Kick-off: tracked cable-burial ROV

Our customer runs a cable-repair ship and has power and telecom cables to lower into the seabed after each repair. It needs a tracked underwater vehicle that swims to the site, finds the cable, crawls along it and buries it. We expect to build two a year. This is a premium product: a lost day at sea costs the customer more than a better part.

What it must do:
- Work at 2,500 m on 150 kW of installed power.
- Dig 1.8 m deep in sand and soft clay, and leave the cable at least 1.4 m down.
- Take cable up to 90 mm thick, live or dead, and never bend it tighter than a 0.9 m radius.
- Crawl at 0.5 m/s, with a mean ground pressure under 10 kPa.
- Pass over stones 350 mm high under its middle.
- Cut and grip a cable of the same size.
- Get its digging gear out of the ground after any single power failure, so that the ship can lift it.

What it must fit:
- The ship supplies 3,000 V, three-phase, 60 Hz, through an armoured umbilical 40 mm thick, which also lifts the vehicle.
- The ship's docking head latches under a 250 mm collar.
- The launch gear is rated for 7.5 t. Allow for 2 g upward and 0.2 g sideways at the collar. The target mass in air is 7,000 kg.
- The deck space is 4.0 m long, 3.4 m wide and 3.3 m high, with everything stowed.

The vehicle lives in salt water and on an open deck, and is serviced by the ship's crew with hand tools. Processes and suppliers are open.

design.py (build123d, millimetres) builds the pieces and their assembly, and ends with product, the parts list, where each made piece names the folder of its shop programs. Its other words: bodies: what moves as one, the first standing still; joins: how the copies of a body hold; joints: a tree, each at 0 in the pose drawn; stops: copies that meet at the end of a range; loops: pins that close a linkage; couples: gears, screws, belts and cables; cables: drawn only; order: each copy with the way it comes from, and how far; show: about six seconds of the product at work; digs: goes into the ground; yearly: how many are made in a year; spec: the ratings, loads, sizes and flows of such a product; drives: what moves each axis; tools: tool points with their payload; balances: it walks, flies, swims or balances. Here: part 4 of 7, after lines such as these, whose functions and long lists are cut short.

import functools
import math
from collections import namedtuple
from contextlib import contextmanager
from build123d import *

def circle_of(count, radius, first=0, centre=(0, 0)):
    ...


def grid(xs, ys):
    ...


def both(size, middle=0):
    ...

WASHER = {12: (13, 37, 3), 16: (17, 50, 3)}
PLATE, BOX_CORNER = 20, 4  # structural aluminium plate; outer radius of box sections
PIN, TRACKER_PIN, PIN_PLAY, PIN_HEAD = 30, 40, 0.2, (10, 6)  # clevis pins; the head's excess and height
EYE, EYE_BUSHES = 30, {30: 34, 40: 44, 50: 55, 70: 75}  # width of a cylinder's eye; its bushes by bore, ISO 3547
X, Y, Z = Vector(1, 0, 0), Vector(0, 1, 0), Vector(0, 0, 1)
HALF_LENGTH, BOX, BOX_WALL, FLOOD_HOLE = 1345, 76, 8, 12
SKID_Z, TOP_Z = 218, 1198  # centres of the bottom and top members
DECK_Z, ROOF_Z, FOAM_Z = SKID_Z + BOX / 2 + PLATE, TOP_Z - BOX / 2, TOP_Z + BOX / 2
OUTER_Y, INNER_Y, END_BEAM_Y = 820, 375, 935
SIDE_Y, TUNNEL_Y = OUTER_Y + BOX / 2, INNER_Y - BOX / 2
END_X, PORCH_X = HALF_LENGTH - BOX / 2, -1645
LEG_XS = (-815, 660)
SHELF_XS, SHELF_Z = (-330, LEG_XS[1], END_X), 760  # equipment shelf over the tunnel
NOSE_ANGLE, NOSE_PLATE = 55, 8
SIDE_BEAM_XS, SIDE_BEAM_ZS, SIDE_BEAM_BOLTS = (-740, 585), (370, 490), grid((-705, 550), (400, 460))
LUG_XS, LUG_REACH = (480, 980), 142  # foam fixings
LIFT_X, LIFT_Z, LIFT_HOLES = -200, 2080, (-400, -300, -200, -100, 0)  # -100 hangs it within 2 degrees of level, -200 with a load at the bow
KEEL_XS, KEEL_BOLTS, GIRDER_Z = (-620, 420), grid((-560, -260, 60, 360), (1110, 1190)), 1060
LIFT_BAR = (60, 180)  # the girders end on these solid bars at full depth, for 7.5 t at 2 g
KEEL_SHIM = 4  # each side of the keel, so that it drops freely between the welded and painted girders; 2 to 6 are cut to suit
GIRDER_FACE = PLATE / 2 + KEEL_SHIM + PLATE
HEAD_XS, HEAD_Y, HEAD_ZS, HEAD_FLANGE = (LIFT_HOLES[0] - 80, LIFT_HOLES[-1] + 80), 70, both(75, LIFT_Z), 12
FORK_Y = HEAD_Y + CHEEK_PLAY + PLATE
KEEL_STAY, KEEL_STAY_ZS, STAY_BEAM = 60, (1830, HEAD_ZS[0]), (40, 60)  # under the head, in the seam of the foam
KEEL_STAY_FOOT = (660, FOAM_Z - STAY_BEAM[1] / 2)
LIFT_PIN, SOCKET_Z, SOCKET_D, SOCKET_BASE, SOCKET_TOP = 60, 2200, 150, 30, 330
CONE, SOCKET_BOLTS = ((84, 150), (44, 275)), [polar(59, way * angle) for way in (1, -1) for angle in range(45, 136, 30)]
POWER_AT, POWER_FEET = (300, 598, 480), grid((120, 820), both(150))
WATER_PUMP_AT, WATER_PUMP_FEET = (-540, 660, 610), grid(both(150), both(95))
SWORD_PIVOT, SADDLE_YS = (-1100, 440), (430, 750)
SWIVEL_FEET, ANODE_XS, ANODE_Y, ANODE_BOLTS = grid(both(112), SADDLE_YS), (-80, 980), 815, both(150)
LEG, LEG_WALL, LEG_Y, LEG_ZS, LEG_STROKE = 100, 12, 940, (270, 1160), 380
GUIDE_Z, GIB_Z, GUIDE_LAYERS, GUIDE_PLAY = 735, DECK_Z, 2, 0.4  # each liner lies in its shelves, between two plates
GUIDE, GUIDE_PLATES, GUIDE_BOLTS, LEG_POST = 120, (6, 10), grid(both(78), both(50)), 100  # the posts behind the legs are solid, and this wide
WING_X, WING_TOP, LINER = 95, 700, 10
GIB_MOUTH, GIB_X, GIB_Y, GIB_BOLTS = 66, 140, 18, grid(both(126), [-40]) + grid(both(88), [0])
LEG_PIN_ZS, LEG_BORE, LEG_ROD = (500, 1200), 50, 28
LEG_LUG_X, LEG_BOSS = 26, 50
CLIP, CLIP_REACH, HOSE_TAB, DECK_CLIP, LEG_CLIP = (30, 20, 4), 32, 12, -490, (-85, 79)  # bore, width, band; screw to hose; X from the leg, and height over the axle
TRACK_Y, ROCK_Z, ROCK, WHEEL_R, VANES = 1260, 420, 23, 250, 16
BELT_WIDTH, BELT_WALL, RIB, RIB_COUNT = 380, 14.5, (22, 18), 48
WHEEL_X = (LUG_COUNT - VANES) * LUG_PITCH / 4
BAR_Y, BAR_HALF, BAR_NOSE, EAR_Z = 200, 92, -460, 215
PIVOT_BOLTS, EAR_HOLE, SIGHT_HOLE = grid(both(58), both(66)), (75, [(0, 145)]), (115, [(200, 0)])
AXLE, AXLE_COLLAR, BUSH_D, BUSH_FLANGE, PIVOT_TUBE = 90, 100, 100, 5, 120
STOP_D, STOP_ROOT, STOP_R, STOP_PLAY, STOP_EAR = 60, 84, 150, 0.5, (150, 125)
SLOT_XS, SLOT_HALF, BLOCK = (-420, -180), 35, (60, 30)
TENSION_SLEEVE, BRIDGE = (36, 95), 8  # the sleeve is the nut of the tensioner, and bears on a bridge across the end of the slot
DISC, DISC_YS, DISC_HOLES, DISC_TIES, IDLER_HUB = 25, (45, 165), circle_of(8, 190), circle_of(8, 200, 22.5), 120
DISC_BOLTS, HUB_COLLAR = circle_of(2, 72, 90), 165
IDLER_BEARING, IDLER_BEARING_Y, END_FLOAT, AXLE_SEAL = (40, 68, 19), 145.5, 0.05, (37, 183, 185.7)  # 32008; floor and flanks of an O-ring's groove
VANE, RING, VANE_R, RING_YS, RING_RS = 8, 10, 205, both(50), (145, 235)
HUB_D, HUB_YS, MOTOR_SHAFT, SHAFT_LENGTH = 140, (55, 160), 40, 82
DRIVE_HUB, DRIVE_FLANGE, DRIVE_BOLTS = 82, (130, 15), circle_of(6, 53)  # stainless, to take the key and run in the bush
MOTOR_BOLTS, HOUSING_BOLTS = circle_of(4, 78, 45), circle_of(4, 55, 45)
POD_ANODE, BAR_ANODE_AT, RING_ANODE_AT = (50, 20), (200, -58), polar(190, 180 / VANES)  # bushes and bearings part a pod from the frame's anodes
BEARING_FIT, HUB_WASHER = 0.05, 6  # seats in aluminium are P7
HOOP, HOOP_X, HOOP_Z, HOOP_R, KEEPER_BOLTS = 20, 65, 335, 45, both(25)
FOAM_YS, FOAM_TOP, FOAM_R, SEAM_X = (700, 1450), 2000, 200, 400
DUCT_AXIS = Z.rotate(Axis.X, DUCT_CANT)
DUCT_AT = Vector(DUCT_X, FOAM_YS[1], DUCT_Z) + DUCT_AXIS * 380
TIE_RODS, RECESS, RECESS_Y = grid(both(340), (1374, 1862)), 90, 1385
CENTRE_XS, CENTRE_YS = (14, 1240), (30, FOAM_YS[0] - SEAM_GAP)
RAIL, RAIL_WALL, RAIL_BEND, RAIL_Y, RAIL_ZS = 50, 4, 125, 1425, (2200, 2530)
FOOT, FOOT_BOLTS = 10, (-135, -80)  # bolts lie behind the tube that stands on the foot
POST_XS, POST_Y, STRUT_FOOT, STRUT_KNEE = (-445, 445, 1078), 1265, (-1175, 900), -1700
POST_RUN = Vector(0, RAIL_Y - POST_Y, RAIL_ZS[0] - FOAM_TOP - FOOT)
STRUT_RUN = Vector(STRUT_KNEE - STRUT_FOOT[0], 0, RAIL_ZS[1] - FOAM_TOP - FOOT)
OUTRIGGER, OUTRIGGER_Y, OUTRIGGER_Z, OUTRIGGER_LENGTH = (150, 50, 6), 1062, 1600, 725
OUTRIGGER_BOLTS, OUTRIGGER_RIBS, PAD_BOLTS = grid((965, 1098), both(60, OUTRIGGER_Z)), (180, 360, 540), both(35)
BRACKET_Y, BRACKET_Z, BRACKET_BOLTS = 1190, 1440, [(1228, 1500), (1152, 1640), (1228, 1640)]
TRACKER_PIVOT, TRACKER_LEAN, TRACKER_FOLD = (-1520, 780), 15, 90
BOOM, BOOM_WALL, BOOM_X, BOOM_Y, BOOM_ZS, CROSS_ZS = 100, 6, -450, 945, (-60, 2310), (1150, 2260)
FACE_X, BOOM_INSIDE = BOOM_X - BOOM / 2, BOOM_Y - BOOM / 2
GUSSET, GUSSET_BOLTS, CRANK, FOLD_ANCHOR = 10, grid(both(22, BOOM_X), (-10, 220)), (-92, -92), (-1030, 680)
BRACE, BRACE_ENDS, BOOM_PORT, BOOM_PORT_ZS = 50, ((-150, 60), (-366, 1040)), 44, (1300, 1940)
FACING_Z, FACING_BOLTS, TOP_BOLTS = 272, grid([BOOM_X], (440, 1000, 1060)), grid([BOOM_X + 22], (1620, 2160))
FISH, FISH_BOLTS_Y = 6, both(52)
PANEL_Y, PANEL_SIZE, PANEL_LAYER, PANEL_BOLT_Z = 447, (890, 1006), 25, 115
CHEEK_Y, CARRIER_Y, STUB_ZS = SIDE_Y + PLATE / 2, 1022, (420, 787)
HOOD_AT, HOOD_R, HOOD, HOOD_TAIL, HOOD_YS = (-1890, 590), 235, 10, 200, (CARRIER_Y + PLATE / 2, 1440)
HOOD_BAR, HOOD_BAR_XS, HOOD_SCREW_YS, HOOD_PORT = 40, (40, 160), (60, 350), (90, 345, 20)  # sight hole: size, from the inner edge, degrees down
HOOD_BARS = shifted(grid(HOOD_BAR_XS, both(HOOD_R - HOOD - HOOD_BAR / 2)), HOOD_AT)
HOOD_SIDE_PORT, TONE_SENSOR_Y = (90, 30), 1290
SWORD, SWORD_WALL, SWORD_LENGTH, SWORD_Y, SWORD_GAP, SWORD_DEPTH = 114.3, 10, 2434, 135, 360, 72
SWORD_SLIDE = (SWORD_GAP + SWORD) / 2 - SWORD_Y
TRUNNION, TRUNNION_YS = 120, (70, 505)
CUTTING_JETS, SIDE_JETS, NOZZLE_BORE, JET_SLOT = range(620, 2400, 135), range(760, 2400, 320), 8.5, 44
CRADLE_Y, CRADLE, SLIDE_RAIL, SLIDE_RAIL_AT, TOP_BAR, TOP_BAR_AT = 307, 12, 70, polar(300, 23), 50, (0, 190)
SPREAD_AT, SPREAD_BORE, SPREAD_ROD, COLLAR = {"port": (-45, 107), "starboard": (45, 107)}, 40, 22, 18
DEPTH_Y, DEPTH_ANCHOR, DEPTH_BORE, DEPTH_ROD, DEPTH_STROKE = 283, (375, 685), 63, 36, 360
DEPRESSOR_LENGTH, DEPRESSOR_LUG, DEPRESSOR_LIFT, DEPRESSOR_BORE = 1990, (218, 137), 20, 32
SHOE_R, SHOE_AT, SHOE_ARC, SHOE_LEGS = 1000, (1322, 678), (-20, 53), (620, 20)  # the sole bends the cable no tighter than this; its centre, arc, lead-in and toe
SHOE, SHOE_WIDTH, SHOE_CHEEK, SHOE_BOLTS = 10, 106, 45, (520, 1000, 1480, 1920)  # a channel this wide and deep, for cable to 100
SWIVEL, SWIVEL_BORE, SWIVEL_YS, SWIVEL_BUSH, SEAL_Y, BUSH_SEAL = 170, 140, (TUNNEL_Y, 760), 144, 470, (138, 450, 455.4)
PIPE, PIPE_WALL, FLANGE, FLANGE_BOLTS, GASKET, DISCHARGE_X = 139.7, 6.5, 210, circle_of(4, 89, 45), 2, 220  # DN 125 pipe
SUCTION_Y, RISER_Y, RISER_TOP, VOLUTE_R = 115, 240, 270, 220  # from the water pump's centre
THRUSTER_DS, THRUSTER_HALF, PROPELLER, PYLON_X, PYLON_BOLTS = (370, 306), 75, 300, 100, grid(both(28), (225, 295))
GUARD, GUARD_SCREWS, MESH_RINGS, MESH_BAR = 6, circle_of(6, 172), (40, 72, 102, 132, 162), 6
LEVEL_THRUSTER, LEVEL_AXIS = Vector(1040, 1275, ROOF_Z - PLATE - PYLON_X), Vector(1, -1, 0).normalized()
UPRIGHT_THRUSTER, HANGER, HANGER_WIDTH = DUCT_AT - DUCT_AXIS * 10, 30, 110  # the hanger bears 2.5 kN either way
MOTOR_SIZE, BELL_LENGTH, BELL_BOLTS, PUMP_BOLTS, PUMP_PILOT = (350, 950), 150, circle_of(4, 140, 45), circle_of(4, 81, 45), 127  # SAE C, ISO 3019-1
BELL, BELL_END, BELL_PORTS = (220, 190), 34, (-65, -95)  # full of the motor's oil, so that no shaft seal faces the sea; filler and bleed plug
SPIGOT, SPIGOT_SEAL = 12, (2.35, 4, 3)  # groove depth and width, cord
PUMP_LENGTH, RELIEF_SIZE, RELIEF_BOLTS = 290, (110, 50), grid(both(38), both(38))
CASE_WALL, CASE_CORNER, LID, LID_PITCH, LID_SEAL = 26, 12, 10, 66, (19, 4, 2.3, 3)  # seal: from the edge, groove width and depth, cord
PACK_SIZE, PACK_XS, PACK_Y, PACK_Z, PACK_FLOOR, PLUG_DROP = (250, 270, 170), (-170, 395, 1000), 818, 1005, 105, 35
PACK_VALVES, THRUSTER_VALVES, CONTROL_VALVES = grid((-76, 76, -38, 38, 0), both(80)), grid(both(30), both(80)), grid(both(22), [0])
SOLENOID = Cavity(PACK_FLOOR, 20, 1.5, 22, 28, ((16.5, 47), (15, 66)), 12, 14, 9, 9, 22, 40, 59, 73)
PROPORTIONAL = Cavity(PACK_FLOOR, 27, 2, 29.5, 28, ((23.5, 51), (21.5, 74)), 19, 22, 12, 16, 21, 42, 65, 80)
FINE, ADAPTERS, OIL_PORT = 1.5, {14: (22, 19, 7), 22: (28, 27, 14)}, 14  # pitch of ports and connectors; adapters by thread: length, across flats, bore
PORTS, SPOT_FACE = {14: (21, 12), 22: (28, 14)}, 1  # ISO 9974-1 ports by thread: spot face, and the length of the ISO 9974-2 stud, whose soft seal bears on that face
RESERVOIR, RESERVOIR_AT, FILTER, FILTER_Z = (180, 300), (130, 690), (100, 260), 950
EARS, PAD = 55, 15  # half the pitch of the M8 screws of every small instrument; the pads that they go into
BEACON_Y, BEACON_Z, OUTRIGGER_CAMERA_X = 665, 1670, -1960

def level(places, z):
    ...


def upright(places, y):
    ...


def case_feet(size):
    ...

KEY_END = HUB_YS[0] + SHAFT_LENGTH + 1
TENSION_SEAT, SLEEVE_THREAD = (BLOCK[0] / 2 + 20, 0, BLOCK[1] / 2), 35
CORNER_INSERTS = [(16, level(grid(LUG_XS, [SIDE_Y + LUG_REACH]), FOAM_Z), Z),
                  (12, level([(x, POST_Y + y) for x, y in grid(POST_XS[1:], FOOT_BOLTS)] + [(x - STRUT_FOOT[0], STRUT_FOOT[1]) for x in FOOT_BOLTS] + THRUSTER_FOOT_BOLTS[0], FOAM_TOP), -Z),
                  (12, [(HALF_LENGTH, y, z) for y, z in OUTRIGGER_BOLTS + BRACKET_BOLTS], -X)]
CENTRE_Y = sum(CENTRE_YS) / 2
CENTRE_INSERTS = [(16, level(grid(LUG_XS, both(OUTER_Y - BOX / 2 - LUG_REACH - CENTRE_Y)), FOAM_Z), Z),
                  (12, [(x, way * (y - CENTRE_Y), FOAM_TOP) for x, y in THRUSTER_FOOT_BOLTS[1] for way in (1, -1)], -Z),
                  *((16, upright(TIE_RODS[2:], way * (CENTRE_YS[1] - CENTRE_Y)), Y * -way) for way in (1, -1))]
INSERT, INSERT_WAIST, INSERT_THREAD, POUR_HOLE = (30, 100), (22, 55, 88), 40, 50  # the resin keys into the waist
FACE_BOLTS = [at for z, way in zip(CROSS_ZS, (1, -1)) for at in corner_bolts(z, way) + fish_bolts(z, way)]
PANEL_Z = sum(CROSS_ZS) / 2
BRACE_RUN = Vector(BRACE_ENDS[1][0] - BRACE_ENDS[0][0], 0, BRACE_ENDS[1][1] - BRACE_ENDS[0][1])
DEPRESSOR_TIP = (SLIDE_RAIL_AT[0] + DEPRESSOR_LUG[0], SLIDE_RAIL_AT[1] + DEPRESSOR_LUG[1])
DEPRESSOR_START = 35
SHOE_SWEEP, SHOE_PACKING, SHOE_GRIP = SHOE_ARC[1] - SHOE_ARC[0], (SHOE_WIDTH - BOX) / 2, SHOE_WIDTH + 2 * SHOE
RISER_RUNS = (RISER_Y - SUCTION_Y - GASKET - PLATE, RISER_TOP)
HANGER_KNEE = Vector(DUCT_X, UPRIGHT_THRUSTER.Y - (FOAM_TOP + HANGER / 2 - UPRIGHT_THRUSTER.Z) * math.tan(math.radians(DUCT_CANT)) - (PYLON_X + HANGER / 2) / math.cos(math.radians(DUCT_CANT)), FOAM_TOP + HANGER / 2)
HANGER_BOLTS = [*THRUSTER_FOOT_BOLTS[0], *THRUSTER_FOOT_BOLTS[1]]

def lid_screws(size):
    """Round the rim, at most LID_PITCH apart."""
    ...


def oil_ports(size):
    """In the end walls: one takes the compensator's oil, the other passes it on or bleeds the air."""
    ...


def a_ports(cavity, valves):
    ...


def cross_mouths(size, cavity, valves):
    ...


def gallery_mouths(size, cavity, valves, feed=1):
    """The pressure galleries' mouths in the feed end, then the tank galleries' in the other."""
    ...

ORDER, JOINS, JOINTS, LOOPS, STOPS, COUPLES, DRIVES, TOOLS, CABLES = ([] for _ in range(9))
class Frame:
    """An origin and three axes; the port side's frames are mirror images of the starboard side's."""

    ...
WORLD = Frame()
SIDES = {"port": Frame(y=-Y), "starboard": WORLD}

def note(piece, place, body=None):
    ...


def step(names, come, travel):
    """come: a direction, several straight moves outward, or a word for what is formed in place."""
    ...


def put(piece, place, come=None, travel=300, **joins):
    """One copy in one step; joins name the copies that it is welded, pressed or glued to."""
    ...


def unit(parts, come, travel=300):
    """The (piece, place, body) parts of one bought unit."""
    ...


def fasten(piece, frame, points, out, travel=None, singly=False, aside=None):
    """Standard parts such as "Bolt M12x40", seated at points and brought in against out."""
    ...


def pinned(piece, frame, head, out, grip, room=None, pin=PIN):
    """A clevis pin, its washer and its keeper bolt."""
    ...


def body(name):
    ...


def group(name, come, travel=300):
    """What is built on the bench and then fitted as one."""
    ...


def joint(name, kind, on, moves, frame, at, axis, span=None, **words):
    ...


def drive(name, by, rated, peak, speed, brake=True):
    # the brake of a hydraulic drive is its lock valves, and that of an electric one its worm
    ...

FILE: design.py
def cylinder_parts(name, kind, frame, foot, tip, on, moves):
    """A cylinder between two pins along the frame's Y: it swings on one body and closes a loop on the other."""
    line = (Vector(tip) - Vector(foot)).normalized()
    joint(f"{name} swing", "hinge", on, f"{name} barrel", frame, foot, Y)
    joint(f"{name} stroke", "slide", f"{name} barrel", f"{name} rod", frame, foot, line)
    LOOPS.append({"between": [f"{name} rod", moves], "at": frame.point(tip), "axis": frame.way(Y)})
    return [(f"{kind} barrel", frame.axial(foot, line, Y.cross(line)), f"{name} barrel"), (f"{kind} rod", frame.axial(tip, -line, Y.cross(line)), f"{name} rod")]


def fit_cylinder(name, kind, frame, foot, tip, on, moves, come, travel, bushes=("Pin bush", "Pin bush")):
    """A cylinder with a bush pressed into each eye."""
    parts = cylinder_parts(name, kind, frame, foot, tip, on, moves)
    with group(f"{name} cylinder", come, travel):
        names = unit(parts, None)
        for bush, at, (_, _, link), part in zip(bushes, (foot, tip), parts, names):
            with body(link):
                put(bush, frame.axial(at, Y), frame.way(Y), 40, press=part)
    return names


def made(folder, material, finish, **words):
    return {"folder": folder, "material": material, "finish": finish, **words}


def bought(name, material, finish, kg, **words):
    return {"bought": name, "material": material, "finish": finish, "grams": round(kg * 1000), **words}


def each(names, values):
    return {f"{name} {axis}": value for name in names for axis, value in values.items()}


def weld_frame():
    decks, posts = {}, {}
    for side, f in SIDES.items():
        with group(f"{side} skid", f.way(Y), 100):
            inner = put("Skid", f.axial((PORCH_X, INNER_Y, SKID_Z), X, Z))
            ties = [put("Skid tie", f.axial((x, INNER_Y + BOX / 2, SKID_Z), Y, X), Z, 100, weld=inner) for x in (-END_X, *LEG_XS, END_X)]
            outer = put("Skid", f.axial((PORCH_X, OUTER_Y, SKID_Z), X, Z), f.way(Y), 100, weld=ties)
            slope = (-Z).rotate(Axis.Y, -NOSE_ANGLE)
            out = slope.cross(Y) * -1
            put("Nose plate", f.flat(Vector(PORCH_X + BOX / 2 * math.tan(math.radians(NOSE_ANGLE)), 0, SKID_Z) + out * NOSE_PLATE / 2, slope), out, 100, weld=[inner, outer])
            decks[side] = put("Deck", f.flat((0, 0, DECK_Z - PLATE / 2)), Z, 100, weld=[inner, outer, *ties])
            for x, y in grid((-END_X, *LEG_XS, END_X), [OUTER_Y]) + grid((*LEG_XS, END_X), [INNER_Y]):
                posts[side, x, y] = put("Leg post" if x in LEG_XS and y == OUTER_Y else "Post", f.axial((x, y, DECK_Z), Z, Y), Z, 100, weld=decks[side])
            posts[side, SHELF_XS[0], INNER_Y] = put("Shelf post", f.axial((SHELF_XS[0], INNER_Y, DECK_Z), Z, Y), Z, 100, weld=decks[side])
        if side == "port":
            beams = [put("Shelf beam", WORLD.axial((x, -TUNNEL_Y, SHELF_Z - PLATE - BOX / 2), Y, Z), Y, 100, weld=posts[side, x, INNER_Y]) for x in SHELF_XS]
        else:
            JOINS.extend([beam, posts[side, x, INNER_Y], "weld"] for beam, x in zip(beams, SHELF_XS))
    shelf = put("Shelf", WORLD.flat((0, 0, SHELF_Z - PLATE / 2)), Z, 500, weld=beams)
    ends = {x: put("End beam", WORLD.axial((x, -END_BEAM_Y, TOP_Z), Y, Z), Z, 100, weld=[name for (_, at, _), name in posts.items() if at == x]) for x in both(END_X)}
    rails = {side: put("Top rail", f.axial((BOX / 2 - END_X, OUTER_Y, TOP_Z), X, Y), Z, 100, weld=[*ends.values(), *(posts[side, x, OUTER_Y] for x in LEG_XS)]) for side, f in SIDES.items()}
    bars = [put("Lift bar", WORLD.axial((x + way * (BOX + LIFT_BAR[0]) / 2, 0, FOAM_Z - LIFT_BAR[1] / 2), Y, X * way), Z, 200, weld=[*rails.values(), *(posts[side, x, INNER_Y] for side in SIDES)])
            for x, way in zip(LEG_XS, (-1, 1))]
    crosses = {}
    for side, f in SIDES.items():
        girder = put("Girder", f.flat((0, GIRDER_FACE - PLATE / 2, 0), X, Z), Z, 200, weld=bars)
        crosses[side] = [put("Cross beam", f.axial((x, GIRDER_FACE, TOP_Z), Y, Z), Z, 100, weld=[girder, bar, rails[side], posts[side, x, INNER_Y]]) for x, bar in zip(LEG_XS, bars)]
        put("Stay beam", f.axial((-(PLATE + STAY_BEAM[0]) / 2, GIRDER_FACE, KEEL_STAY_FOOT[1]), Y, X), Z, 100, weld=[girder, rails[side]])
        for x in (*LUG_XS, *(-x for x in LUG_XS)):
            for way in (1, -1):
                put("Foam lug", f.flat((x, OUTER_Y + way * BOX / 2, FOAM_Z - PLATE / 2), X, Y * way), Z, 50, weld=rails[side])
        for x, way in zip(LEG_XS, (1, -1)):
            put("Side beam tab", f.flat((x + way * LEG_POST / 2, SIDE_Y - PLATE / 2, 0), X * way, Z), f.way(Y), 50, weld=posts[side, x, OUTER_Y])
    return {"post": posts, "end": ends, "rail": rails, "cross": crosses, "deck": decks, "shelf": shelf}


def fit_keel():
    with group("keel", Z, 250):
        keel = put("Keel plate", WORLD.flat((0, 0, 0), X, Z))
        for f in SIDES.values():
            flanges = [put("Head flange", f.flat((0, 0, z + way * HEAD_FLANGE / 2)), f.way(Y), 50, weld=keel) for z, way in zip(HEAD_ZS, (1, -1))]
            side = put("Head side", f.flat((0, HEAD_Y - PLATE / 2, 0), X, Z), f.way(Y), 50, weld=flanges)
            put("Keel stay", f.flat((0, 0, 0), Y, Z), f.way(Y), 50, weld=[keel, flanges[0], side])
    for f in SIDES.values():
        put("Keel shim", f.flat((0, (PLATE + KEEL_SHIM) / 2, 0), X, Z), -Z, 200)
    fasten("Bolt M20x90", WORLD, upright(KEEL_BOLTS, -GIRDER_FACE), -Y, 140)
    fasten("Nut M20", WORLD, upright(KEEL_BOLTS, GIRDER_FACE), Y, 40)
    for f in SIDES.values():
        fasten("Bolt M20x90", f, [(PLATE / 2, *KEEL_STAY_FOOT)], X)
        fasten("Nut M20", f, [(-PLATE / 2 - STAY_BEAM[0], *KEEL_STAY_FOOT)], -X, 40)


def fit_side_beams():
    for f in SIDES.values():
        put("Side beam", f.flat((0, SIDE_Y + PLATE / 2, 0), X, Z), f.way(Y), 200)
        fasten("Bolt M12x40", f, upright(SIDE_BEAM_BOLTS, SIDE_Y + PLATE), Y)
        for x in ANODE_XS:
            put("Anode", f.axial((x, ANODE_Y, DECK_Z), Z, X), f.way(Y), 150)
            fasten("Bolt M10x20", f, [(x + bolt, ANODE_Y, DECK_Z + 5) for bolt in ANODE_BOLTS], Z)


def fit_termination():
    at = WORLD.moved((LIFT_X, 0, SOCKET_Z))
    with group("termination", Z, 300):
        socket = put("Lift socket", at.axial((0, 0, 0), Z, X))
        put("Latch ring", at.axial((0, 0, SOCKET_TOP - 70)), Z, 100, weld=socket)
        put("Armour cone", at.axial(), "poured", glue=socket)
        put("Socket sleeve", at.axial((0, 0, 0), Z, X), -Z, 50)
        with group("lift fork", -Z, 50):
            base = put("Socket base", at.axial((0, 0, 0), Z, X))
            for y in both(FORK_Y - PLATE / 2):
                put("Lift cheek", at.flat((0, y, LIFT_Z - SOCKET_Z), X, Z), -Z, 100, weld=base)
        fasten("Screw M12x130", at, level(SOCKET_BOLTS, 0), -Z, 220)
        put("Bend restrictor", at.axial((0, 0, SOCKET_TOP)), Z, 100)
        fasten("Shoulder screw M12x30", at, level(circle_of(4, 90, 45), SOCKET_TOP + 30), Z, 230)
    put("Lift pin", WORLD.axial((LIFT_X, -FORK_Y, LIFT_Z), -Y), -Y, 2 * FORK_Y + 20)
    put("End cap", WORLD.axial((LIFT_X, FORK_Y + 4.5, LIFT_Z), Y), Y, 30)
    fasten("Bolt M16x30", WORLD, [(LIFT_X, FORK_Y + 8.5, LIFT_Z)], Y)


CORNERS = [(f"{side} {end}", side, x) for side in SIDES for end, x in zip(("fore", "aft"), LEG_XS)]
CLIPS = {}


def weld_leg_mounts(frame):
    for _, side, x in CORNERS:
        f, post = SIDES[side], frame["post"][side, x, OUTER_Y]
        for piece, z in (("Gib shelf", GIB_Z), ("Leg shelf", GUIDE_Z)):
            shelves = []
            for k in range(GUIDE_LAYERS):
                shelves.append(put(piece, f.flat((x, LEG_Y, z + (k + 0.5) * PLATE)), f.way(Y), 120, weld=[post, *shelves]))
        for at in both(LEG_LUG_X, x):
            put("Leg lug", f.flat((at, LEG_Y, LEG_PIN_ZS[1]), Y, Z), f.way(Y), 50, weld=[frame["rail"][side], post])


def fit_hose_clip(f, seat, reach):
    """On a face that looks outboard; reach is the way from its screw to the hose. Returns the middle of the hose."""
    put("Hose clip", Plane(f.point(seat), f.way(reach).cross(f.way(Y)), f.way(Y)).location, f.way(Y), 50)
    fasten("Screw M8x16", f, [Vector(seat) + Y * CLIP[2]], Y)
    return f.point(Vector(seat) + reach * CLIP_REACH + Y * (CLIP[0] / 2 + CLIP[2]))


def fit_leg(name, side, x):
    f, high = SIDES[side].moved((x, LEG_Y, 0)), GUIDE_LAYERS * PLATE
    for kind, liner, z, bolts in (("Gib", "Gib liner", GIB_Z, GIB_BOLTS), ("Guide", "Leg guide", GUIDE_Z, GUIDE_BOLTS)):
        put(f"{kind} nut plate", f.flat((0, 0, z - GUIDE_PLATES[1] / 2)), f.way(Y), 200)
        for k in range(GUIDE_LAYERS):
            put(liner, f.flat((0, 0, z + (k + 0.5) * PLATE)), [Z * (high + 2 - k * PLATE), f.way(Y * 200)])
        put(f"{kind} plate", f.flat((0, 0, z + high + GUIDE_PLATES[0] / 2)), f.way(Y), 200)
        fasten("Bolt M8x55", f, level(bolts, z + high + GUIDE_PLATES[0]), Z)
    with group(f"{name} leg", -Z, 1000), body(f"{name} leg"):
        leg = put("Leg", f.axial((0, 0, LEG_ZS[0]), Z, f.spin(Z).Z * X))
        axle = put("Pod axle", f.axial((0, -LEG / 2, ROCK_Z), Y), f.way(Y), 150, weld=leg)
        put("Axle collar", f.axial((0, LEG / 2, ROCK_Z), Y), f.way(Y), 520, weld=[leg, axle])
        stop = put("Rock stop", f.axial((0, LEG / 2, ROCK_Z + STOP_R), Y), f.way(Y), 50, weld=leg)
        for out in (X, -X):
            put("Leg boss", f.axial(out * LEG / 2 + Z * LEG_PIN_ZS[0], -out), out, 40, weld=leg)
            put("Leg wing", f.axial(out * (WING_X + LEG / 2) / 2 + (0, (PLATE - LEG) / 2, LEG_ZS[0]), Z, X), out, 40, weld=leg)
        seat = Vector(LEG_CLIP[0], LEG / 2, ROCK_Z + LEG_CLIP[1] + CLIP_REACH)
        put("Hose tab", f.flat((-LEG / 2, (LEG - HOSE_TAB) / 2, seat.Z), -X, Z), -X, 40, weld=leg)
        on_leg = fit_hose_clip(f, seat, -Z)
        parts = unit([("Leg cylinder barrel", f.axial((0, 0, LEG_PIN_ZS[1]), -Z, Y), "frame"), ("Leg cylinder rod", f.axial((0, 0, LEG_PIN_ZS[0]), Z, Y), None)], Z, 750)
        pinned("Leg pin", f, (LEG / 2, 0, LEG_PIN_ZS[0]), X, LEG)
    pinned("Lug pin", f, (LEG_LUG_X + PLATE / 2, 0, LEG_PIN_ZS[1]), X, 2 * LEG_LUG_X + PLATE)
    CLIPS[name] = fit_hose_clip(f, (DECK_CLIP, SIDE_Y - LEG_Y, DECK_Z - PLATE / 2), Z), on_leg
    joint(f"{name} leg", "slide", "frame", f"{name} leg", f, (0, 0, GUIDE_Z), -Z, (0, LEG_STROKE))
    drive(f"{name} leg", parts, 27000, 40000, 40)
    return stop


def fit_pod_anode(f, seat, out):
    """seat is a point of the vehicle, and out a direction in f."""
    own = Frame(seat, *f.axes)
    put("Pod anode", own.axial((0, 0, 0), out), f.way(out), 140)
    fasten("Screw M8x30", own, [out * POD_ANODE[1]], out, 140)

def build_sprocket(f):
    ring = put("Guide ring", f.axial((0, RING_YS[1], 0), Y, X))
    vanes = [put("Sprocket vane", f.flat((0, 0, 0), Z, Y), f.way(Z), 250, weld=ring)]
    teeth = put("Drive ring", f.axial((0, 0, 0), Y, X), [f.way(-Z * 60), f.way(-Y * 250)], weld=vanes)
    vanes += [put("Sprocket vane", f.flat((0, 0, 0), Vector(x, 0, z), Y), f.way((x, 0, z)), 250, weld=[ring, teeth]) for x, z in circle_of(VANES, 1, 90)[1:]]
    put("Sprocket hub", f.axial((0, 0, 0), Y, X), f.way(Y), 160, weld=vanes)
    put("Guide ring", f.axial((0, RING_YS[0], 0), -Y, X), f.way(-Y), 160, weld=vanes)
    for out in (Y, -Y):
        put("Sprocket rim", f.axial(out * (BELT_WIDTH / 2 - 5 - RING / 2), Y), f.way(out), 60, weld=vanes)
    put("Drive hub", f.axial((0, 0, 0), Y, X), f.way(Y), 160)
    fasten("Screw M10x35", f, upright(DRIVE_BOLTS, HUB_YS[1] + DRIVE_FLANGE[1]), Y)
    for out in (Y, -Y):
        fit_pod_anode(f, (f.axial(out * (RING_YS[1] + RING / 2), out, X) * Pos(RING_ANODE_AT)).position, out)
    return teeth


def build_idler(f, pod, wheel):
    with body(wheel):
        hub = put("Idler hub", f.axial((0, 0, 0), Y, X))
        put("Port plug", f.axial((HUB_COLLAR / 2 - 0.5, 0, 0), X, Y), f.way(X), 12)
        put("Hub compensator", f.axial((-HUB_COLLAR / 2, 0, 0), -X, Y), f.way(-X), 12)
        for out in (Y, -Y):
            put("Guide disc", f.axial(out * DISC_YS[0], out, X), f.way(out), 170)
            fasten("Shoulder screw M10x25", f, upright(DISC_BOLTS, out.Y * (DISC_YS[0] + DISC / 2)), out)
        for out in (-Y, Y):
            if out == Y:
                step([note("Disc tie", f.axial(at, Y)) for at in upright(DISC_TIES, 0)], f.way(Y), 340)
            face = put("Idler disc", f.axial(out * DISC_YS[1], out, X), f.way(out), 50)
        for out in (Y, -Y):
            fasten("Shoulder screw M10x25", f, upright(DISC_TIES, out.Y * (DISC_YS[1] + DISC / 2)), out)
    with body(pod):
        for out in (Y, -Y):
            seat = f.axial(out * IDLER_BEARING_Y, out)
            cup, cone = unit([("Idler bearing cup", seat, wheel), ("Idler bearing cone", seat, pod)], f.way(out), 100)
            JOINS.append([cup, hub, "press"])
            if out == Y:
                put("Idler axle", f.axial((0, 0, 0), Y), f.way(Y), 470)
            with body(wheel):
                put("Idler seal", f.axial(out * (IDLER_BEARING_Y + 23), out), f.way(out), 80, press=hub)
            put("Axle seal", f.axial(out * sum(AXLE_SEAL[1:]) / 2, out), "opened")
            put("Seal sleeve", f.axial((0, 0, 0), out), f.way(out), 80)
    return face


def fit_pod(name, side, x, stop):
    f = SIDES[side].moved((x, TRACK_Y, ROCK_Z), Axis.Y, ROCK)
    rear, front = f.moved((WHEEL_X, 0, 0)), f.moved((-WHEEL_X, 0, 0))
    pod, sprocket, idler, outside = f"{name} pod", f"{name} sprocket", f"{name} idler", BAR_Y + PLATE
    with group(pod, f.way(Y), 600), body(pod):
        inner = put("Inner bar", f.flat((0, -BAR_Y - PLATE / 2, 0), X, Z))
        housing = put("Motor tube", rear.axial((0, -BAR_Y, 0), Y), f.way(Y), 50, weld=inner)
        put("Motor ring", rear.axial((0, -PLATE / 2, 0), Y, X), f.way(Y), 50, weld=housing)
        motor = unit([("Track motor", rear.axial((0, 0, 0), Y, X), pod), ("Track motor shaft", rear.axial((0, 0, 0), Y, X), sprocket)], f.way(Y), 250)
        fasten("Screw M12x35", rear, upright(MOTOR_BOLTS, 16), Y)
        with body(sprocket):
            with group(sprocket, f.way(Y), 330):
                teeth = build_sprocket(rear)
            put("Hub washer", rear.axial((0, KEY_END + HUB_WASHER / 2, 0), Y), f.way(Y), 120)
            fasten("Screw M12x25", rear, [(0, KEY_END + HUB_WASHER, 0)], Y, 130)
        fit_pod_anode(f, f.point(*upright([BAR_ANODE_AT], -outside)), -Y)
        with group(idler, f.way(Y), 450):
            wheel = build_idler(front, pod, idler)
        # With no pivot tube in its way yet, the idler goes 150 back in its slot: 300 of slack, where the lugs need 220 to pass over the wheels
        with group(f"{name} belt", "opened"):
            ply = put("Belt cord", f.flat((0, 0, 0), X, Z))
            belt = put("Belt", f.flat((0, 0, 0), X, Z), "poured", overmould=ply)
        # Each flange is flush with the tube's end, and has a 10 mm TIG fillet all round on its inboard side
        with group(f"{name} pivot", f.way(Y), 430):
            pivot = put("Pivot tube", f.axial((0, 0, 0), Y))
            for out in (Y, -Y):
                put("Pivot flange", f.flat(out * (BAR_Y - PLATE / 2), X, Z), f.way(out), 50, weld=pivot)
        fasten("Bolt M12x40", f, upright(PIVOT_BOLTS, -outside), -Y)
        put("Pivot bush", f.axial((0, -outside, 0), -Y), f.way(-Y), 100, press=pivot)
        put("Outer bar", f.flat((0, BAR_Y + PLATE / 2, 0), X, Z), f.way(Y), 60)
        fasten("Bolt M12x40", f, upright(PIVOT_BOLTS, outside), Y)
        put("Pivot bush", f.axial((0, outside, 0), Y), f.way(Y), 100, press=pivot)
        with group(f"{name} bearing", f.way(Y), 50):
            seat = put("Bearing housing", rear.axial((0, outside, 0), Y, X))
            put("Sprocket bush", rear.axial((0, BAR_Y, 0), Y), f.way(-Y), 40, press=seat)
        fasten("Screw M8x25", rear, upright(HOUSING_BOLTS, outside + 8), Y)
        for out in (Y, -Y):
            line, nut_x = out * (BAR_Y + BLOCK[1] / 2), SLOT_XS[1] - BRIDGE - TENSION_SLEEVE[1]
            with group(f"{name} tensioner {'outer' if out == Y else 'inner'}", f.way(out), 50):
                put("Tension block", front.axial(out * BAR_Y, out, X))
                fasten("Stud M16x190", front, [line + X * (TENSION_SEAT[0] - 21 + 190)], X, 30)
                fasten("Thin nut M16", f, [line + X * (nut_x - 8)], X, 200)
                put("Tension sleeve", f.axial(line + X * nut_x, X, Y), f.way(X), 200)
                put("Tension bridge", f.axial(line + X * (SLOT_XS[1] - BRIDGE / 2), X, Z), f.way(X), 80)
            put("Hub washer", front.axial(out * (BAR_Y + BLOCK[1] + HUB_WASHER / 2), out), f.way(out), 10)
            fasten("Bolt M12x25", front, [out * (BAR_Y + BLOCK[1] + HUB_WASHER)], out)
        with group(f"{name} keeper", f.way(Z), 150):
            strips = [put("Keeper strip", f.flat((0, -BAR_Y - PLATE / 2, EAR_Z + 4)))]
            hoops = [put("Keeper hoop", f.axial((at, 0, EAR_Z + 8), Z, X), f.way(Z), 50, weld=strips) for at in both(HOOP_X)]
            put("Keeper strip", f.flat((0, BAR_Y + PLATE / 2, EAR_Z + 4)), f.way(-Z), 50, weld=hoops)
        fasten("Screw M8x25", f, level(grid(KEEPER_BOLTS, both(BAR_Y + PLATE / 2)), EAR_Z + 8), Z)
    with body(f"{name} leg"):
        put("End cap", f.axial((0, outside + BUSH_FLANGE + 4.3, 0), Y), f.way(Y), 30)
        fasten("Bolt M16x30", f, [(0, outside + BUSH_FLANGE + 8.3, 0)], Y)
    joint(f"{name} rock", "hinge", f"{name} leg", pod, f, (0, 0, 0), Y, (-2 * ROCK, 0), holds_by="load")
    STOPS.extend({"joint": f"{name} rock", "at": at, "between": [inner, stop]} for at in (0, -2 * ROCK))
    joint(f"{name} track", "hinge", pod, sprocket, rear, (0, 0, 0), -Y)
    joint(idler, "hinge", pod, idler, front, (0, 0, 0), -Y)
    COUPLES.append({"follows": idler, "drive": f"{name} track", "between": [wheel, teeth], "belt": belt})
    drive(f"{name} track", motor, 500, 600, 130)
    return f


QUARTERS = [Frame(x=X * fore, y=Y * side) for side in (-1, 1) for fore in (-1, 1)]


def wide_bolts(piece, f, points, out, travel=None, **way_in):
    """Bolts on large washers, for the wide holes of what is fixed to the foam."""
    d = int(piece.split("M")[1].split("x")[0])
    fasten(f"Washer M{d}", f, points, out, travel, **way_in)
    fasten(piece, f, [Vector(at) + out * WASHER[d][2] for at in points], out, travel, **way_in)


def foam_module(name, kind, place, come, q=WORLD, inserts=(), ties=()):
    """q is the frame in which the inserts and tie sleeves are listed."""
    with group(name, come, 900):
        shell, potted = put(f"{kind} skin", place), []
        for d, points, along in inserts:
            names = [note("Foam insert" if d == 12 else "Large foam insert", q.axial(at, along)) for at in points]
            step(names, q.way(-along), INSERT[1] + 5)
            JOINS.extend([insert, shell, "press"] for insert in names)
            potted += names
        if ties:
            potted += [note("Tie sleeve", q.axial(at, Y)) for at in ties]
            step(potted, q.way(-Y), RECESS_Y - CENTRE_YS[1])
        put(f"{kind} core", place, "poured", glue=potted)


def fit_foam():
    for k, q in enumerate(QUARTERS):
        foam_module(f"centre foam {k + 1}", "Centre", q.axial((0, CENTRE_Y, 0), Z, X), [q.way(Y * HEAD_Y), Z * 1000], q.moved((0, CENTRE_Y, 0)), CENTRE_INSERTS)
        wide_bolts("Bolt M16x55", q, level(grid(LUG_XS, [OUTER_Y - BOX / 2 - LUG_REACH]), FOAM_Z - PLATE), -Z, 240)
    for k, q in enumerate(QUARTERS):
        foam_module(f"corner foam {k + 1}", "Right corner" if q.spin(Z).Z > 0 else "Left corner", q.axial(DUCT_AT, DUCT_AXIS, X), Z, q, CORNER_INSERTS)
        wide_bolts("Bolt M16x55", q, level(grid(LUG_XS, [SIDE_Y + LUG_REACH]), FOAM_Z - PLATE), -Z, 56, singly=True, aside=Y * 58)
    for side, f in SIDES.items():
        foam_module(f"{side} flank foam", "Flank", Plane((0, 0, 0), f.way(Y).cross(Z), Z).location, f.way(Y), f, ties=upright(TIE_RODS, CENTRE_YS[1]))
        fasten("Stud M16x755", f, upright(TIE_RODS, RECESS_Y + 24), Y)
        fasten("Washer M16", f, upright(TIE_RODS, RECESS_Y), Y, 70)
        fasten("Nut M16", f, upright(TIE_RODS, RECESS_Y + WASHER[16][2]), Y, 70)


def fit_rail():
    top = FOAM_TOP + FOOT
    with group("guard rail", Z, 800):
        rails = {"port": put("Port rail", Location())}
        rails["starboard"] = put("Starboard rail", Location(), Y, 50, weld=rails["port"])
        for side, f in SIDES.items():
            for x in POST_XS:
                post = put("Rail post", f.axial((x, POST_Y, top), POST_RUN, POST_RUN.cross(X)), f.way(-POST_RUN.normalized()), 50, weld=rails[side])
                put("Rail foot", f.axial((x, POST_Y, top - FOOT / 2), Z, Y), -Z, 50, weld=post)
            stub = put("Rail stub", f.axial((STRUT_KNEE, STRUT_FOOT[1], RAIL_ZS[1]), -X, -Z), X, 50, weld=rails[side])
            strut = put("Rail strut", f.axial((*STRUT_FOOT, top), STRUT_RUN, STRUT_RUN.cross(Y)), -STRUT_RUN.normalized(), 50, weld=stub)
            put("Rail foot", f.axial((*STRUT_FOOT, top - FOOT / 2), Z, -X), -Z, 50, weld=strut)
    for f in SIDES.values():
        wide_bolts("Bolt M12x45", f, level([(x, POST_Y + y) for x, y in grid(POST_XS, FOOT_BOLTS)] + [(STRUT_FOOT[0] - x, STRUT_FOOT[1]) for x in FOOT_BOLTS], top), Z)


def fit_bow_brackets(side):
    f, face = SIDES[side], -HALF_LENGTH - FOOT
    beam = Plane(f.point((face, OUTRIGGER_Y, OUTRIGGER_Z)), f.way(-Y).cross(-X), -X).location
    with group(f"{side} outrigger", -X, 100):
        foot = put("Outrigger foot", f.flat((face + FOOT / 2, 0, 0), Y, Z))
        channel = put("Outrigger", beam, -X, 50, weld=foot)
        for at in OUTRIGGER_RIBS:
            put("Outrigger rib", beam * Pos(0, 0, at), f.way(-Y), 60, weld=channel)
        if side == "port":
            put("Instrument pad", f.flat((OUTRIGGER_CAMERA_X, OUTRIGGER_Y - OUTRIGGER[1] / 2 + 5, OUTRIGGER_Z + OUTRIGGER[0] / 2 + PAD / 2)), Z, 50, weld=channel)
        put("Outrigger pad", beam * Pos(0, 0, OUTRIGGER_LENGTH), -X, 80)
        fasten("Button screw M10x30", f, [(face - OUTRIGGER_LENGTH + 30, OUTRIGGER_Y, OUTRIGGER_Z + z) for z in PAD_BOLTS], Y)
    fasten("Bolt M12x45", f, [(face, y, z) for y, z in OUTRIGGER_BOLTS], -X)
    with group(f"{side} sensor bracket", -X, 100):
        foot = put("Bracket foot", f.flat((face + FOOT / 2, 0, 0), Y, Z))
        shelf = put("Bracket shelf", f.flat((face, BRACKET_Y, BRACKET_Z + 6), -X, Y), -X, 50, weld=foot)
        put("Bracket web", f.flat((face, BRACKET_Y, BRACKET_Z), -X, Z), Z, 50, weld=[foot, shelf])
    fasten("Bolt M12x45", f, [(face, y, z) for y, z in BRACKET_BOLTS], -X)


def weld_tracker_mounts(frame):
    for side, f in SIDES.items():
        cheek = put("Tracker cheek", f.flat((0, CHEEK_Y, 0), X, Z), f.way(Y), 50, weld=frame["post"][side, -END_X, OUTER_Y])
        stubs = [put("Hood stub", f.axial((-END_X, CHEEK_Y + PLATE / 2, z), Y, X), f.way(Y), 50, weld=cheek) for z in STUB_ZS]
        put("Anchor boss", f.axial(*upright([FOLD_ANCHOR], CHEEK_Y + PLATE / 2), Y), f.way(Y), 50, weld=cheek)
        with group(f"{side} hood frame", f.way(Y), 100):
            carrier = put("Hood carrier", f.flat((0, CARRIER_Y, 0), X, Z))
            put("Anchor boss", f.axial(*upright([FOLD_ANCHOR], CARRIER_Y - PLATE / 2), -Y), f.way(-Y), 50, weld=carrier)
            bars = [put("Hood bar", f.axial((x, HOOD_YS[0], z), Y, Z if z > HOOD_AT[1] else -Z), f.way(Y), 50, weld=carrier) for x, z in HOOD_BARS]
            put("Tone sensor plate", f.flat((HOOD_AT[0] + HOOD_BAR_XS[0] - HOOD_BAR / 2 - 6, TONE_SENSOR_Y, HOOD_AT[1]), Y, Z), -X, 50, weld=bars[:2])
        JOINS.extend([carrier, stub, "weld"] for stub in stubs)


def through_bolts(piece, f, points, out, grip):
    fasten(piece, f, points, out)
    fasten("Flange nut M10", f, [Vector(p) - out * grip for p in points], -out, 25)


def fit_sleeves(piece, f, points, out, travel=BOOM + 25):
    """Pushed in against out, until they are flush at the points."""
    step([note(piece, f.axial(p, -out)) for p in points], f.way(out), travel)


def fit_tracker():
    frames = {side: f.moved((TRACKER_PIVOT[0], 0, TRACKER_PIVOT[1]), Axis.Y, -TRACKER_LEAN) for side, f in SIDES.items()}
    rams, crank = [], frames["starboard"].point((CRANK[0], BOOM_Y, CRANK[1]))
    with group("tracker", -X, 1000), body("tracker"):
        t, out = frames["starboard"], BOOM / 2 + GUSSET
        for side, f in frames.items():
            with group(f"{side} boom", f.way(Y), 100):
                put("Boom", f.axial((BOOM_X, BOOM_Y, BOOM_ZS[0]), Z, X))
                fit_sleeves("Boom sleeve", f, upright(GUSSET_BOLTS, BOOM_Y + BOOM / 2), Y)
                for way in (Y, -Y):
                    with group(f"{side} {'outer' if way == Y else 'inner'} gusset", f.way(way), 60):
                        gusset = put("Boom gusset", f.flat(Y * BOOM_Y + way * (out - GUSSET / 2), X, Z))
                        put("Crank boss", f.axial(Vector(CRANK[0], BOOM_Y, CRANK[1]) + way * BOOM / 2, -way), f.way(-way), 50, weld=gusset)
                        put("Tracker bush", f.axial(Y * BOOM_Y + way * out, way), f.way(way), 30, press=gusset)
                for piece, way in (("Outer facing", Y), ("Inner facing", -Y)):
                    put(piece, f.flat(Y * BOOM_Y + way * (out - GUSSET / 2), X, Z), f.way(way), 30)
                fit_sleeves("Long sleeve", f, upright(FACING_BOLTS, BOOM_Y + out), Y)
                fit_sleeves("Facing sleeve", f, upright(TOP_BOLTS, BOOM_Y + out), Y)
                through_bolts("Bolt M10x130", f, upright(GUSSET_BOLTS, BOOM_Y + out), Y, 2 * out)
                through_bolts("Flange bolt M10x130", f, upright(FACING_BOLTS, BOOM_Y + out), Y, 2 * out)
                through_bolts("Flange bolt M10x120", f, upright(TOP_BOLTS, BOOM_Y + out), Y, BOOM + GUSSET)
                along = BRACE_RUN.normalized()
                low, high = upright(BRACE_ENDS, BOOM_INSIDE)
                with group(f"{side} brace", f.way(X), 300):
                    put("Brace", f.axial(Vector(low) + Y * BRACE / 2 - along * 30, along, Y.cross(along)))
                    fit_sleeves("Short sleeve", f, [low], -Y)
                fit_sleeves("Brace sleeve", f, [Vector(high) - Y * GUSSET], -Y)
                through_bolts("Button screw M10x70", f, upright(BRACE_ENDS, BOOM_INSIDE - GUSSET), -Y, BRACE + GUSSET)
                rams.append(fit_cylinder(f"{side} fold", "Fold cylinder", SIDES[side], *upright([FOLD_ANCHOR], BOOM_Y), crank, "frame", "tracker", X, 200, ["Fold eye bush"] * 2))
                pinned("Crank pin", f, *upright([CRANK], BOOM_Y + out), Y, 2 * out, pin=TRACKER_PIN)
            if side == "port":
                step([note("Cross bar", t.axial((BOOM_X, -BOOM_INSIDE, z), Y, X)) for z in CROSS_ZS], t.way(-X), 150)
        for side, f in frames.items():
            middle = Vector(FACE_X + PANEL_LAYER, PANEL_Y, PANEL_Z)
            with group(f"{side} coil", f.way(-X), 150):
                put("Coil panel", f.axial(middle - X * PANEL_LAYER / 2, X, Y))
                put("Search coil", f.axial(middle, X, Y), "wound")
                put("Coil panel", f.axial(middle + X * PANEL_LAYER / 2, -X, Y), f.way(X), 30)
            tubes = [(y, z) for y, z in FACE_BOLTS if y == BOOM_Y or z in CROSS_ZS]
            panels = [at for at in FACE_BOLTS if at not in tubes]
            fit_sleeves("Boom sleeve", f, [(FACE_X, *at) for at in tubes], -X)
            fit_sleeves("Short sleeve", f, [(FACE_X, *at) for at in panels], -X)
            for z, way in zip(CROSS_ZS, (1, -1)):
                put("Corner plate", f.flat((FACE_X - FISH / 2, BOOM_Y, z), Y, Z * way), f.way(-X), 30)
                put("Fish plate", f.flat((FACE_X - FISH / 2, PANEL_Y, z), Y, Z * way), f.way(-X), 30)
            through_bolts("Bolt M10x120", f, [(FACE_X - FISH, *at) for at in tubes], -X, FISH + BOOM)
            through_bolts("Bolt M10x70", f, [(FACE_X - FISH, *at) for at in panels], -X, FISH + 2 * PANEL_LAYER)
    for side, f in SIDES.items():
        for at in upright([TRACKER_PIVOT, FOLD_ANCHOR], CARRIER_Y + PLATE / 2):
            pinned("Tracker pin", f, at, Y, CARRIER_Y - CHEEK_Y + PLATE, 110, TRACKER_PIN)
    joint("tracker", "hinge", "frame", "tracker", t, (0, 0, 0), -Y, (-TRACKER_LEAN, TRACKER_FOLD - TRACKER_LEAN))
    drive("tracker", rams[0], 3600, 5200, 10)  # both cylinders together; one is named
    return frames


def fit_hood(side):
    f, (x, z) = SIDES[side], HOOD_AT
    put(f"{side.capitalize()} hood", Pos(f.point((x, sum(HOOD_YS) / 2, z))), -X, 450)
    for way in (1, -1):
        fasten("Shoulder screw M10x10", f, [(x + HOOD_BAR_XS[1], HOOD_YS[0] + y, z + way * HOOD_R) for y in HOOD_SCREW_YS], Z * way)
    put("Hood side", f.flat((0, HOOD_YS[1] + HOOD / 2, 0), X, Z), f.way(Y), 50)
    fasten("Shoulder screw M10x10", f, upright(HOOD_BARS, HOOD_YS[1] + HOOD), Y)


SWORD_FRAMES = {side: f.moved((SWORD_PIVOT[0], 0, SWORD_PIVOT[1])) for side, f in SIDES.items()}


def weld_depth_lugs(frame):
    for side, f in SWORD_FRAMES.items():
        for y in both(LEG_LUG_X, DEPTH_Y):
            put("Depth lug", f.flat((DEPTH_ANCHOR[0], y, DEPTH_ANCHOR[1]), X, Z), X, 100, weld=frame["cross"][side][0])


def build_sword(side):
    f, name = SWORD_FRAMES[side], side.capitalize()
    trunnion = put("Trunnion", f.axial((0, 0, 0), Y, X))
    pipe = put(f"{name} sword", Plane(f.point((0, SWORD_Y, 0)), Z, X).location, X, 100, weld=trunnion)
    put("Sword cap", f.axial((0, TRUNNION_YS[0] - SWORD_WALL / 2, 0), Y), f.way(-Y), 30, weld=trunnion)
    put("Sword cap", f.axial((SWORD_LENGTH + SWORD_WALL / 2, SWORD_Y, 0), X), X, 30, weld=pipe)
    head = put(f"{name} sword head", f.flat((0, SWORD_Y, 0), X, Z), Z, 50, weld=[pipe, trunnion])
    put("Rail bush", f.axial(*upright([SLIDE_RAIL_AT], SWORD_Y - PLATE / 2), -Y), f.way(-Y), 40, press=head)
    put("Circlip", f.axial(*upright([SLIDE_RAIL_AT], SWORD_Y + PLATE / 2), Y, Z), f.way(Y), 20)
    for jets, out in ((CUTTING_JETS, -Z), (SIDE_JETS, -Y)):
        step([note("Nozzle", f.axial(Vector(x, SWORD_Y, 0) + out * SWORD / 2, out, X)) for x in jets], f.way(out), 15)


def fit_collar(piece, f, out, shaft):
    put(piece, f.axial((0, 0, 0), out, Z), out, 320)
    fasten("Set screw M8x12", f, [out * COLLAR / 2 + Z * (shaft / 2 + 12)], Z)


def fit_swords():
    s = SWORD_FRAMES["starboard"]
    d = s.moved((SLIDE_RAIL_AT[0], 0, SLIDE_RAIL_AT[1]))
    with group("burial tool", [Z * -100, X * -3200]), body("cradle"):
        put("Slide rail", d.axial((0, 0, 0), Y))
        with group("depressor", Y, 400), body("depressor"):
            hub = put("Depressor hub", d.axial((0, 0, 0), Y))
            beam = put("Depressor", d.axial((DEPRESSOR_START, 0, 0), X, Z), X, 50, weld=hub)
            for out in (Y, -Y):
                put("Depressor lug", d.flat(out * (EYE + 16) / 2, X, Z), Z, 50, weld=beam)
            for out in (Y, -Y):
                put("Rail bush", d.axial(out * BOX / 2, out), out, 40, press=hub)
            with group("shoe", -Z, 200):
                shoe = put("Depressor shoe", d.moved(*upright([SHOE_AT], 0), Axis.Y, -SHOE_ARC[0]).axial((0, 0, 0), Z, X))
                for out in (Y, -Y):
                    with group(f"shoe cheek {'starboard' if out == Y else 'port'}", out, 30):
                        cheek = put("Shoe cheek", d.flat(out * (SHOE_WIDTH + SHOE) / 2, X, Z))
                        put("Shoe side", d.flat(out * (BOX + SHOE_PACKING) / 2, X, Z), -out, 30, weld=cheek)
                    JOINS.append([cheek, shoe, "weld"])
            bolts = upright(grid(SHOE_BOLTS, [0]), SHOE_GRIP / 2)
            fit_sleeves("Shoe sleeve", d, bolts, Y, SHOE_GRIP + 5)
            through_bolts("Flange bolt M10x140", d, bolts, Y, SHOE_GRIP)
        for out in (Y, -Y):
            fit_collar("Rail collar", d.moved(out * (BOX / 2 + 6.3)), out, SLIDE_RAIL)
        push = fit_cylinder("depressor", "Depressor cylinder", s, *upright([TOP_BAR_AT, DEPRESSOR_TIP], 0), "cradle", "depressor", Z, 100, ("Bar eye bush", "Pin bush"))
        with body("depressor"):
            pinned("Depressor pin", s, *upright([DEPRESSOR_TIP], (EYE + 31) / 2), Y, EYE + 31)
        put("Cradle bar", s.axial(*upright([TOP_BAR_AT], 0), Y), Y, 400)
        for out in (Y, -Y):
            fit_collar("Bar collar", s.moved(Vector(*upright([TOP_BAR_AT], 0)) + out * (EYE / 2 + 0.3)), out, TOP_BAR)
        for side, f in SWORD_FRAMES.items():
            with group(f"{side} sword", f.way(Y), 300), body(f"{side} sword"):
                build_sword(side)
        lifts = []
        for side, f in SWORD_FRAMES.items():
            place = f.axial(*upright([SPREAD_AT[side]], -CRADLE_Y), Y)
            spread = unit([("Spread cylinder barrel", place, "cradle"), ("Spread cylinder rod", place, f"{side} sword")], f.way(-Y), 450)
            with body(f"{side} sword"):
                fasten("Bolt M12x40", f, upright([SPREAD_AT[side]], SWORD_Y + PLATE / 2), Y)
            joint(f"{side} sword spacing", "slide", "cradle", f"{side} sword", f, *upright([SLIDE_RAIL_AT], SWORD_Y), Y, (0, SWORD_SLIDE))
            drive(f"{side} sword spacing", spread, 18000, 20000, 20)
            lifts.append(fit_cylinder(f"{side} depth", "Depth cylinder", f, *upright([DEPTH_ANCHOR, SLIDE_RAIL_AT], DEPTH_Y), "frame", "cradle", f.way(Y), 80, ("Pin bush", "Rail eye bush")))
        for (side, f), other in zip(SWORD_FRAMES.items(), reversed(SWORD_FRAMES)):
            put("Cradle cheek", f.flat((0, CRADLE_Y + CRADLE / 2, 0), X, Z), f.way(Y), 220)
            for piece, at in (("Bolt M20x45", SLIDE_RAIL_AT), ("Bolt M16x35", TOP_BAR_AT), ("Bolt M12x30", SPREAD_AT[other])):
                fasten(piece, f, upright([at], CRADLE_Y + CRADLE), Y)
    for side, f in SWORD_FRAMES.items():
        with group(f"{side} swivel", f.way(Y), 900):
            base = put("Swivel base", f.flat((0, 0, DECK_Z + PLATE / 2 - SWORD_PIVOT[1])))
            saddles = [put("Swivel saddle", f.flat((0, y, 0), X, Z), Z, 50, weld=base) for y in SADDLE_YS]
            shell = put("Swivel body", f.axial((0, 0, 0), Y, X), Z, 100, weld=saddles)
            put("Swivel cap", f.axial((0, SWIVEL_YS[1] + 6, 0), Y), f.way(Y), 30, weld=shell)
            branch = put("Swivel branch", f.axial((0, WATER_PUMP_AT[1], 0), X, Z), X, 60, weld=shell)
            put("Pipe flange", f.axial((DISCHARGE_X - PLATE / 2, WATER_PUMP_AT[1], 0), X, Z), X, 30, weld=branch)
            with group(f"{side} swivel bush", f.way(-Y), 200):
                bush = put("Swivel bush", f.axial((0, 0, 0), Y))
                put("Swivel bush seal", f.axial((0, sum(BUSH_SEAL[1:]) / 2, 0), Y), "opened")
            JOINS.append([bush, shell, "press"])
            put("Swivel seal", f.axial((0, SEAL_Y, 0), Y), "opened")
        fasten("Bolt M16x40", f, level(SWIVEL_FEET, DECK_Z + PLATE - SWORD_PIVOT[1]), Z)
        pinned("Lug pin", f, *upright([DEPTH_ANCHOR], DEPTH_Y - LEG_LUG_X - PLATE / 2), -Y, 2 * LEG_LUG_X + PLATE)
    joint("sword depth", "hinge", "frame", "cradle", s, (0, 0, 0), Y, (0, SWORD_DEPTH))
    drive("sword depth", lifts[0], 12000, 15500, 5)  # both cylinders together; one is named
    joint("depressor", "hinge", "cradle", "depressor", d, (0, 0, 0), -Y, (0, DEPRESSOR_LIFT), after={"sword depth": 45})
    drive("depressor", push, 800, 1000, 5)


def fit_water_pump(side):
    f, s = SIDES[side].moved(WATER_PUMP_AT), SWORD_FRAMES[side]
    put("Pipe gasket", s.axial((DISCHARGE_X + GASKET / 2, WATER_PUMP_AT[1], 0), X, Z), X, 30)
    pump = unit([(f"{side.capitalize()} water pump", Pos(f.origin), "frame"), ("Impeller", f.axial((0, 0, 0), Y), f"{side} impeller")], [X * 210, f.way(Y * 800)])
    fasten("Bolt M16x40", f, level(WATER_PUMP_FEET, DECK_Z + PLATE - WATER_PUMP_AT[2]), Z)
    for y, z in FLANGE_BOLTS:
        fasten("Bolt M12x45", s, [(DISCHARGE_X - PLATE, WATER_PUMP_AT[1] + y, z)], -X, aside=Y * y)
    put("Pipe gasket", f.axial((0, SUCTION_Y + GASKET / 2, 0), Y, X), f.way(Y), 30)
    with group(f"{side} intake", f.way(Y), 300):
        flange = put("Pipe flange", f.axial((0, SUCTION_Y + GASKET + PLATE / 2, 0), Y, X))
        stub = put("Suction stub", f.axial((0, RISER_Y - RISER_RUNS[0], 0), Y, -Z), f.way(Y), 50, weld=flange)
        riser = put("Suction riser", f.axial((0, RISER_Y, RISER_TOP), -Z, Y), Z, 50, weld=stub)
        put("Intake screen", f.axial((0, RISER_Y, RISER_TOP)), Z, 60, clamp=riser)
    for x, z in FLANGE_BOLTS:
        fasten("Bolt M12x45", f, [(x, SUCTION_Y + GASKET + PLATE, z)], Y, aside=X * x)
    joint(f"{side} water pump", "hinge", "frame", f"{side} impeller", f, (0, 0, 0), Y)
    drive(f"{side} water pump", pump, 197, 207, 14400, False)


QUARTER_NAMES = [f"{side} {end}" for side in SIDES for end in ("fore", "aft")]


def weld_thruster_plates(frame):
    for name, q in zip(QUARTER_NAMES, QUARTERS):
        put("Thruster plate", q.flat((0, 0, ROOF_Z - PLATE / 2)), -Z, 50, weld=[frame["rail"][name.split()[0]], frame["end"][q.point(X * END_X).X]])


def build_thruster(name, q, at, axis, pylon):
    t = Frame(q.point(at), q.way(pylon), q.way(axis).cross(q.way(pylon)), q.way(axis))
    place = t.axial((0, 0, 0), Z, X)
    duct, motor, propeller = unit([("Thruster duct", place, "frame"), ("Thruster motor", place, "frame"), ("Propeller", place, name)], None)
    JOINS.append([duct, motor, "press"])
    drive(name, (motor, propeller), 100, 115, 9000, False)
    joint(name, "hinge", "frame", name, t, (0, 0, 0), Z)
    for piece, out in (("Thruster guard", -Z), ("Motor side guard", Z)):
        put(piece, t.axial(out * (THRUSTER_HALF + GUARD / 2), Z, X), t.way(out), 320)
        fasten("Shoulder screw M6x6", t, level(GUARD_SCREWS, out.Z * (THRUSTER_HALF + GUARD)), out)
    return t


def fit_level_thruster(name, q):
    with group(name, q.way(-LEVEL_AXIS), 450):
        t = build_thruster(name, q, LEVEL_THRUSTER, LEVEL_AXIS, Z)
    fasten("Bolt M10x40", t, [(PYLON_X + PLATE, y, z) for y, z in PYLON_BOLTS], X)
    return t

def fit_upright_thruster(name, q):
    with group(name, q.way(DUCT_AXIS), 800):
        t = build_thruster(name, q, UPRIGHT_THRUSTER, DUCT_AXIS, X.cross(DUCT_AXIS))
        with group(f"{name} hanger", t.way(X), 30):
            leg = put("Hanger leg", q.axial(HANGER_KNEE, DUCT_AXIS, DUCT_AXIS.cross(X)))
            put("Hanger foot", q.axial(HANGER_KNEE, Y, Z), q.way(-Y), 30, weld=leg)
        fasten("Bolt M10x50", t, [(PYLON_X + HANGER, y, z) for y, z in PYLON_BOLTS], X)
    wide_bolts("Bolt M12x65", q, level(HANGER_BOLTS, FOAM_TOP + HANGER), Z)
    return t


PLUGS, HOUSINGS, GALLERIES = {}, {}, {}


def weld_hangers(frame):
    for side, f in SIDES.items():
        for x in PACK_XS:
            put("Pack hanger", f.flat((x, PACK_Y - PLATE / 2, PACK_Z), X, Z), -Z, 50, weld=frame["rail"][side])
        put("Reservoir hanger", f.flat((RESERVOIR_AT[0], SIDE_Y - PLATE / 2, 0), X, Z), -Z, 50, weld=frame["rail"][side])


def fit_power_unit(side):
    f, shaft = Frame(SIDES[side].point(POWER_AT), Z, -Y, X), f"{side} power unit"
    place, pump_place = f.axial((0, 0, 0), Z, X), f.axial((0, 0, -BELL_LENGTH), Z, X)
    with group(shaft, X, 1600):
        motor = unit([("Power motor", place, "frame"), ("Power rotor", place, shaft)], None)
        with body(shaft):
            put("Pump coupling", place, -X, 80)
            fasten("Set screw M8x20", f, [(-47.5, 0, -30)], -X)
        put("Motor seal", f.axial((0, 0, -SPIGOT / 2)), "opened")
        put("Bell housing", place, -X, 150)
        fasten("Bolt M16x45", f, level(BELL_BOLTS, -20), -Z)
        with group(f"{side} oil pump", -X, 100):
            unit([("Oil pump", pump_place, "frame"), ("Oil pump shaft", pump_place, shaft)], None)
            put("Pump seal", f.axial((0, 0, SPIGOT / 2 - BELL_LENGTH)), "opened")
        fasten("Bolt M12x40", f, level(PUMP_BOLTS, -BELL_LENGTH - 18), -Z, singly=True)
        for piece, z, sunk in zip(("Hose nipple", "Port plug"), BELL_PORTS, (0, 0.5)):
            screw_in(piece, f, [((BELL[0] / 2 - sunk, 0, z), X)])
        put("Relief valve", f.axial((0, 0, -BELL_LENGTH - PUMP_LENGTH), Z, X), -X, 30)
        fasten("Bolt M10x70", f, level(RELIEF_BOLTS, -BELL_LENGTH - PUMP_LENGTH - RELIEF_SIZE[1]), -Z)
    fasten("Bolt M16x40", f, [(DECK_Z + PLATE - POWER_AT[2], y, z) for z, y in POWER_FEET], X)
    joint(shaft, "hinge", "frame", shaft, f, (0, 0, 0), Z)
    drive(shaft, motor, 398, 800, 10800, False)


def screw_in(piece, f, mouths, travel=16):
    """Fittings at (point, outward) mouths, those that face one way in one step."""
    for out in dict.fromkeys(tuple(out) for _, out in mouths):
        step([note(piece, f.axial(at, out)) for at, way in mouths if tuple(way) == out], f.way(out), travel)


def fit_manifold(name, f, size, cavity, places, valves, feed):
    """The supply comes in at the end that faces feed. An on-off valve has a flow regulator in each service port; spare stations are plugged."""
    adapter, plug = ("Hose adapter", "Blanking plug") if cavity.port == OIL_PORT else ("Large hose adapter", "Large port plug")

    def seats(mouths):
        return [(Vector(at) - out * SPOT_FACE, out) for at, out in mouths]
    galleries = gallery_mouths(size, cavity, places, round(f.way(X).dot(feed)))
    fitted = valves + ["Cavity plug"] * (len(places) - len(valves))
    for valve in dict.fromkeys(fitted):
        some = [at for at, kind in zip(places, fitted) if kind == valve]
        screw_in(valve, f, [(at, Z) for at in level(some, cavity.floor)], 150)
        screw_in({"Solenoid valve": "Flow regulator", "Cavity plug": plug}.get(valve, adapter), f, seats((at, -Z) for at in level(some + a_ports(cavity, some), 0)))
    screw_in(adapter, f, seats(galleries))
    screw_in(plug, f, seats([(at - out * size[0], -out) for at, out in galleries] + cross_mouths(size, cavity, places)))
    GALLERIES[name] = [(at + out * ADAPTERS[cavity.port][0], out) for at, out in seats(galleries)]


def fit_case(name, piece, cover, size, f, plugs, come, travel, fill, oil=(X, -X), plug="Connector", aside=None):
    """f lies on the case's back; it is screwed on through a plate behind it. oil: the ways that its compensating hoses leave."""
    place = f.axial((0, 0, 0), Z, X)
    with group(name, come, travel):
        put(piece, place)
        fill()
        for at, out in oil_ports(size):
            screw_in("Hose adapter" if f.way(out) in oil else "Port plug", f, [(at, out)])
        screw_in(plug, f, [((x, -size[1] / 2, size[2] - PLUG_DROP), -Y) for x in plugs], 25)
        put(f"{cover} seal", place, f.way(Z), 10)
        put(f"{cover} lid", f.axial((0, 0, size[2] + LID / 2), Z, X), f.way(Z), 20)
        fasten("Screw M6x20", f, level(lid_screws(size), size[2] + LID), Z)
    fasten("Bolt M10x35", f, level(case_feet(size), -PLATE), -Z, 110, aside=aside)
    HOUSINGS[name] = f
    PLUGS[name] = [(f.point((x, -size[1] / 2 - 40, size[2] - PLUG_DROP)), f.way(-Y)) for x in plugs]


PACK_KINDS = [("Valve pack", SOLENOID, PACK_VALVES, "Solenoid valve")] * 2 + [("Thruster pack", PROPORTIONAL, THRUSTER_VALVES, "Proportional valve")]
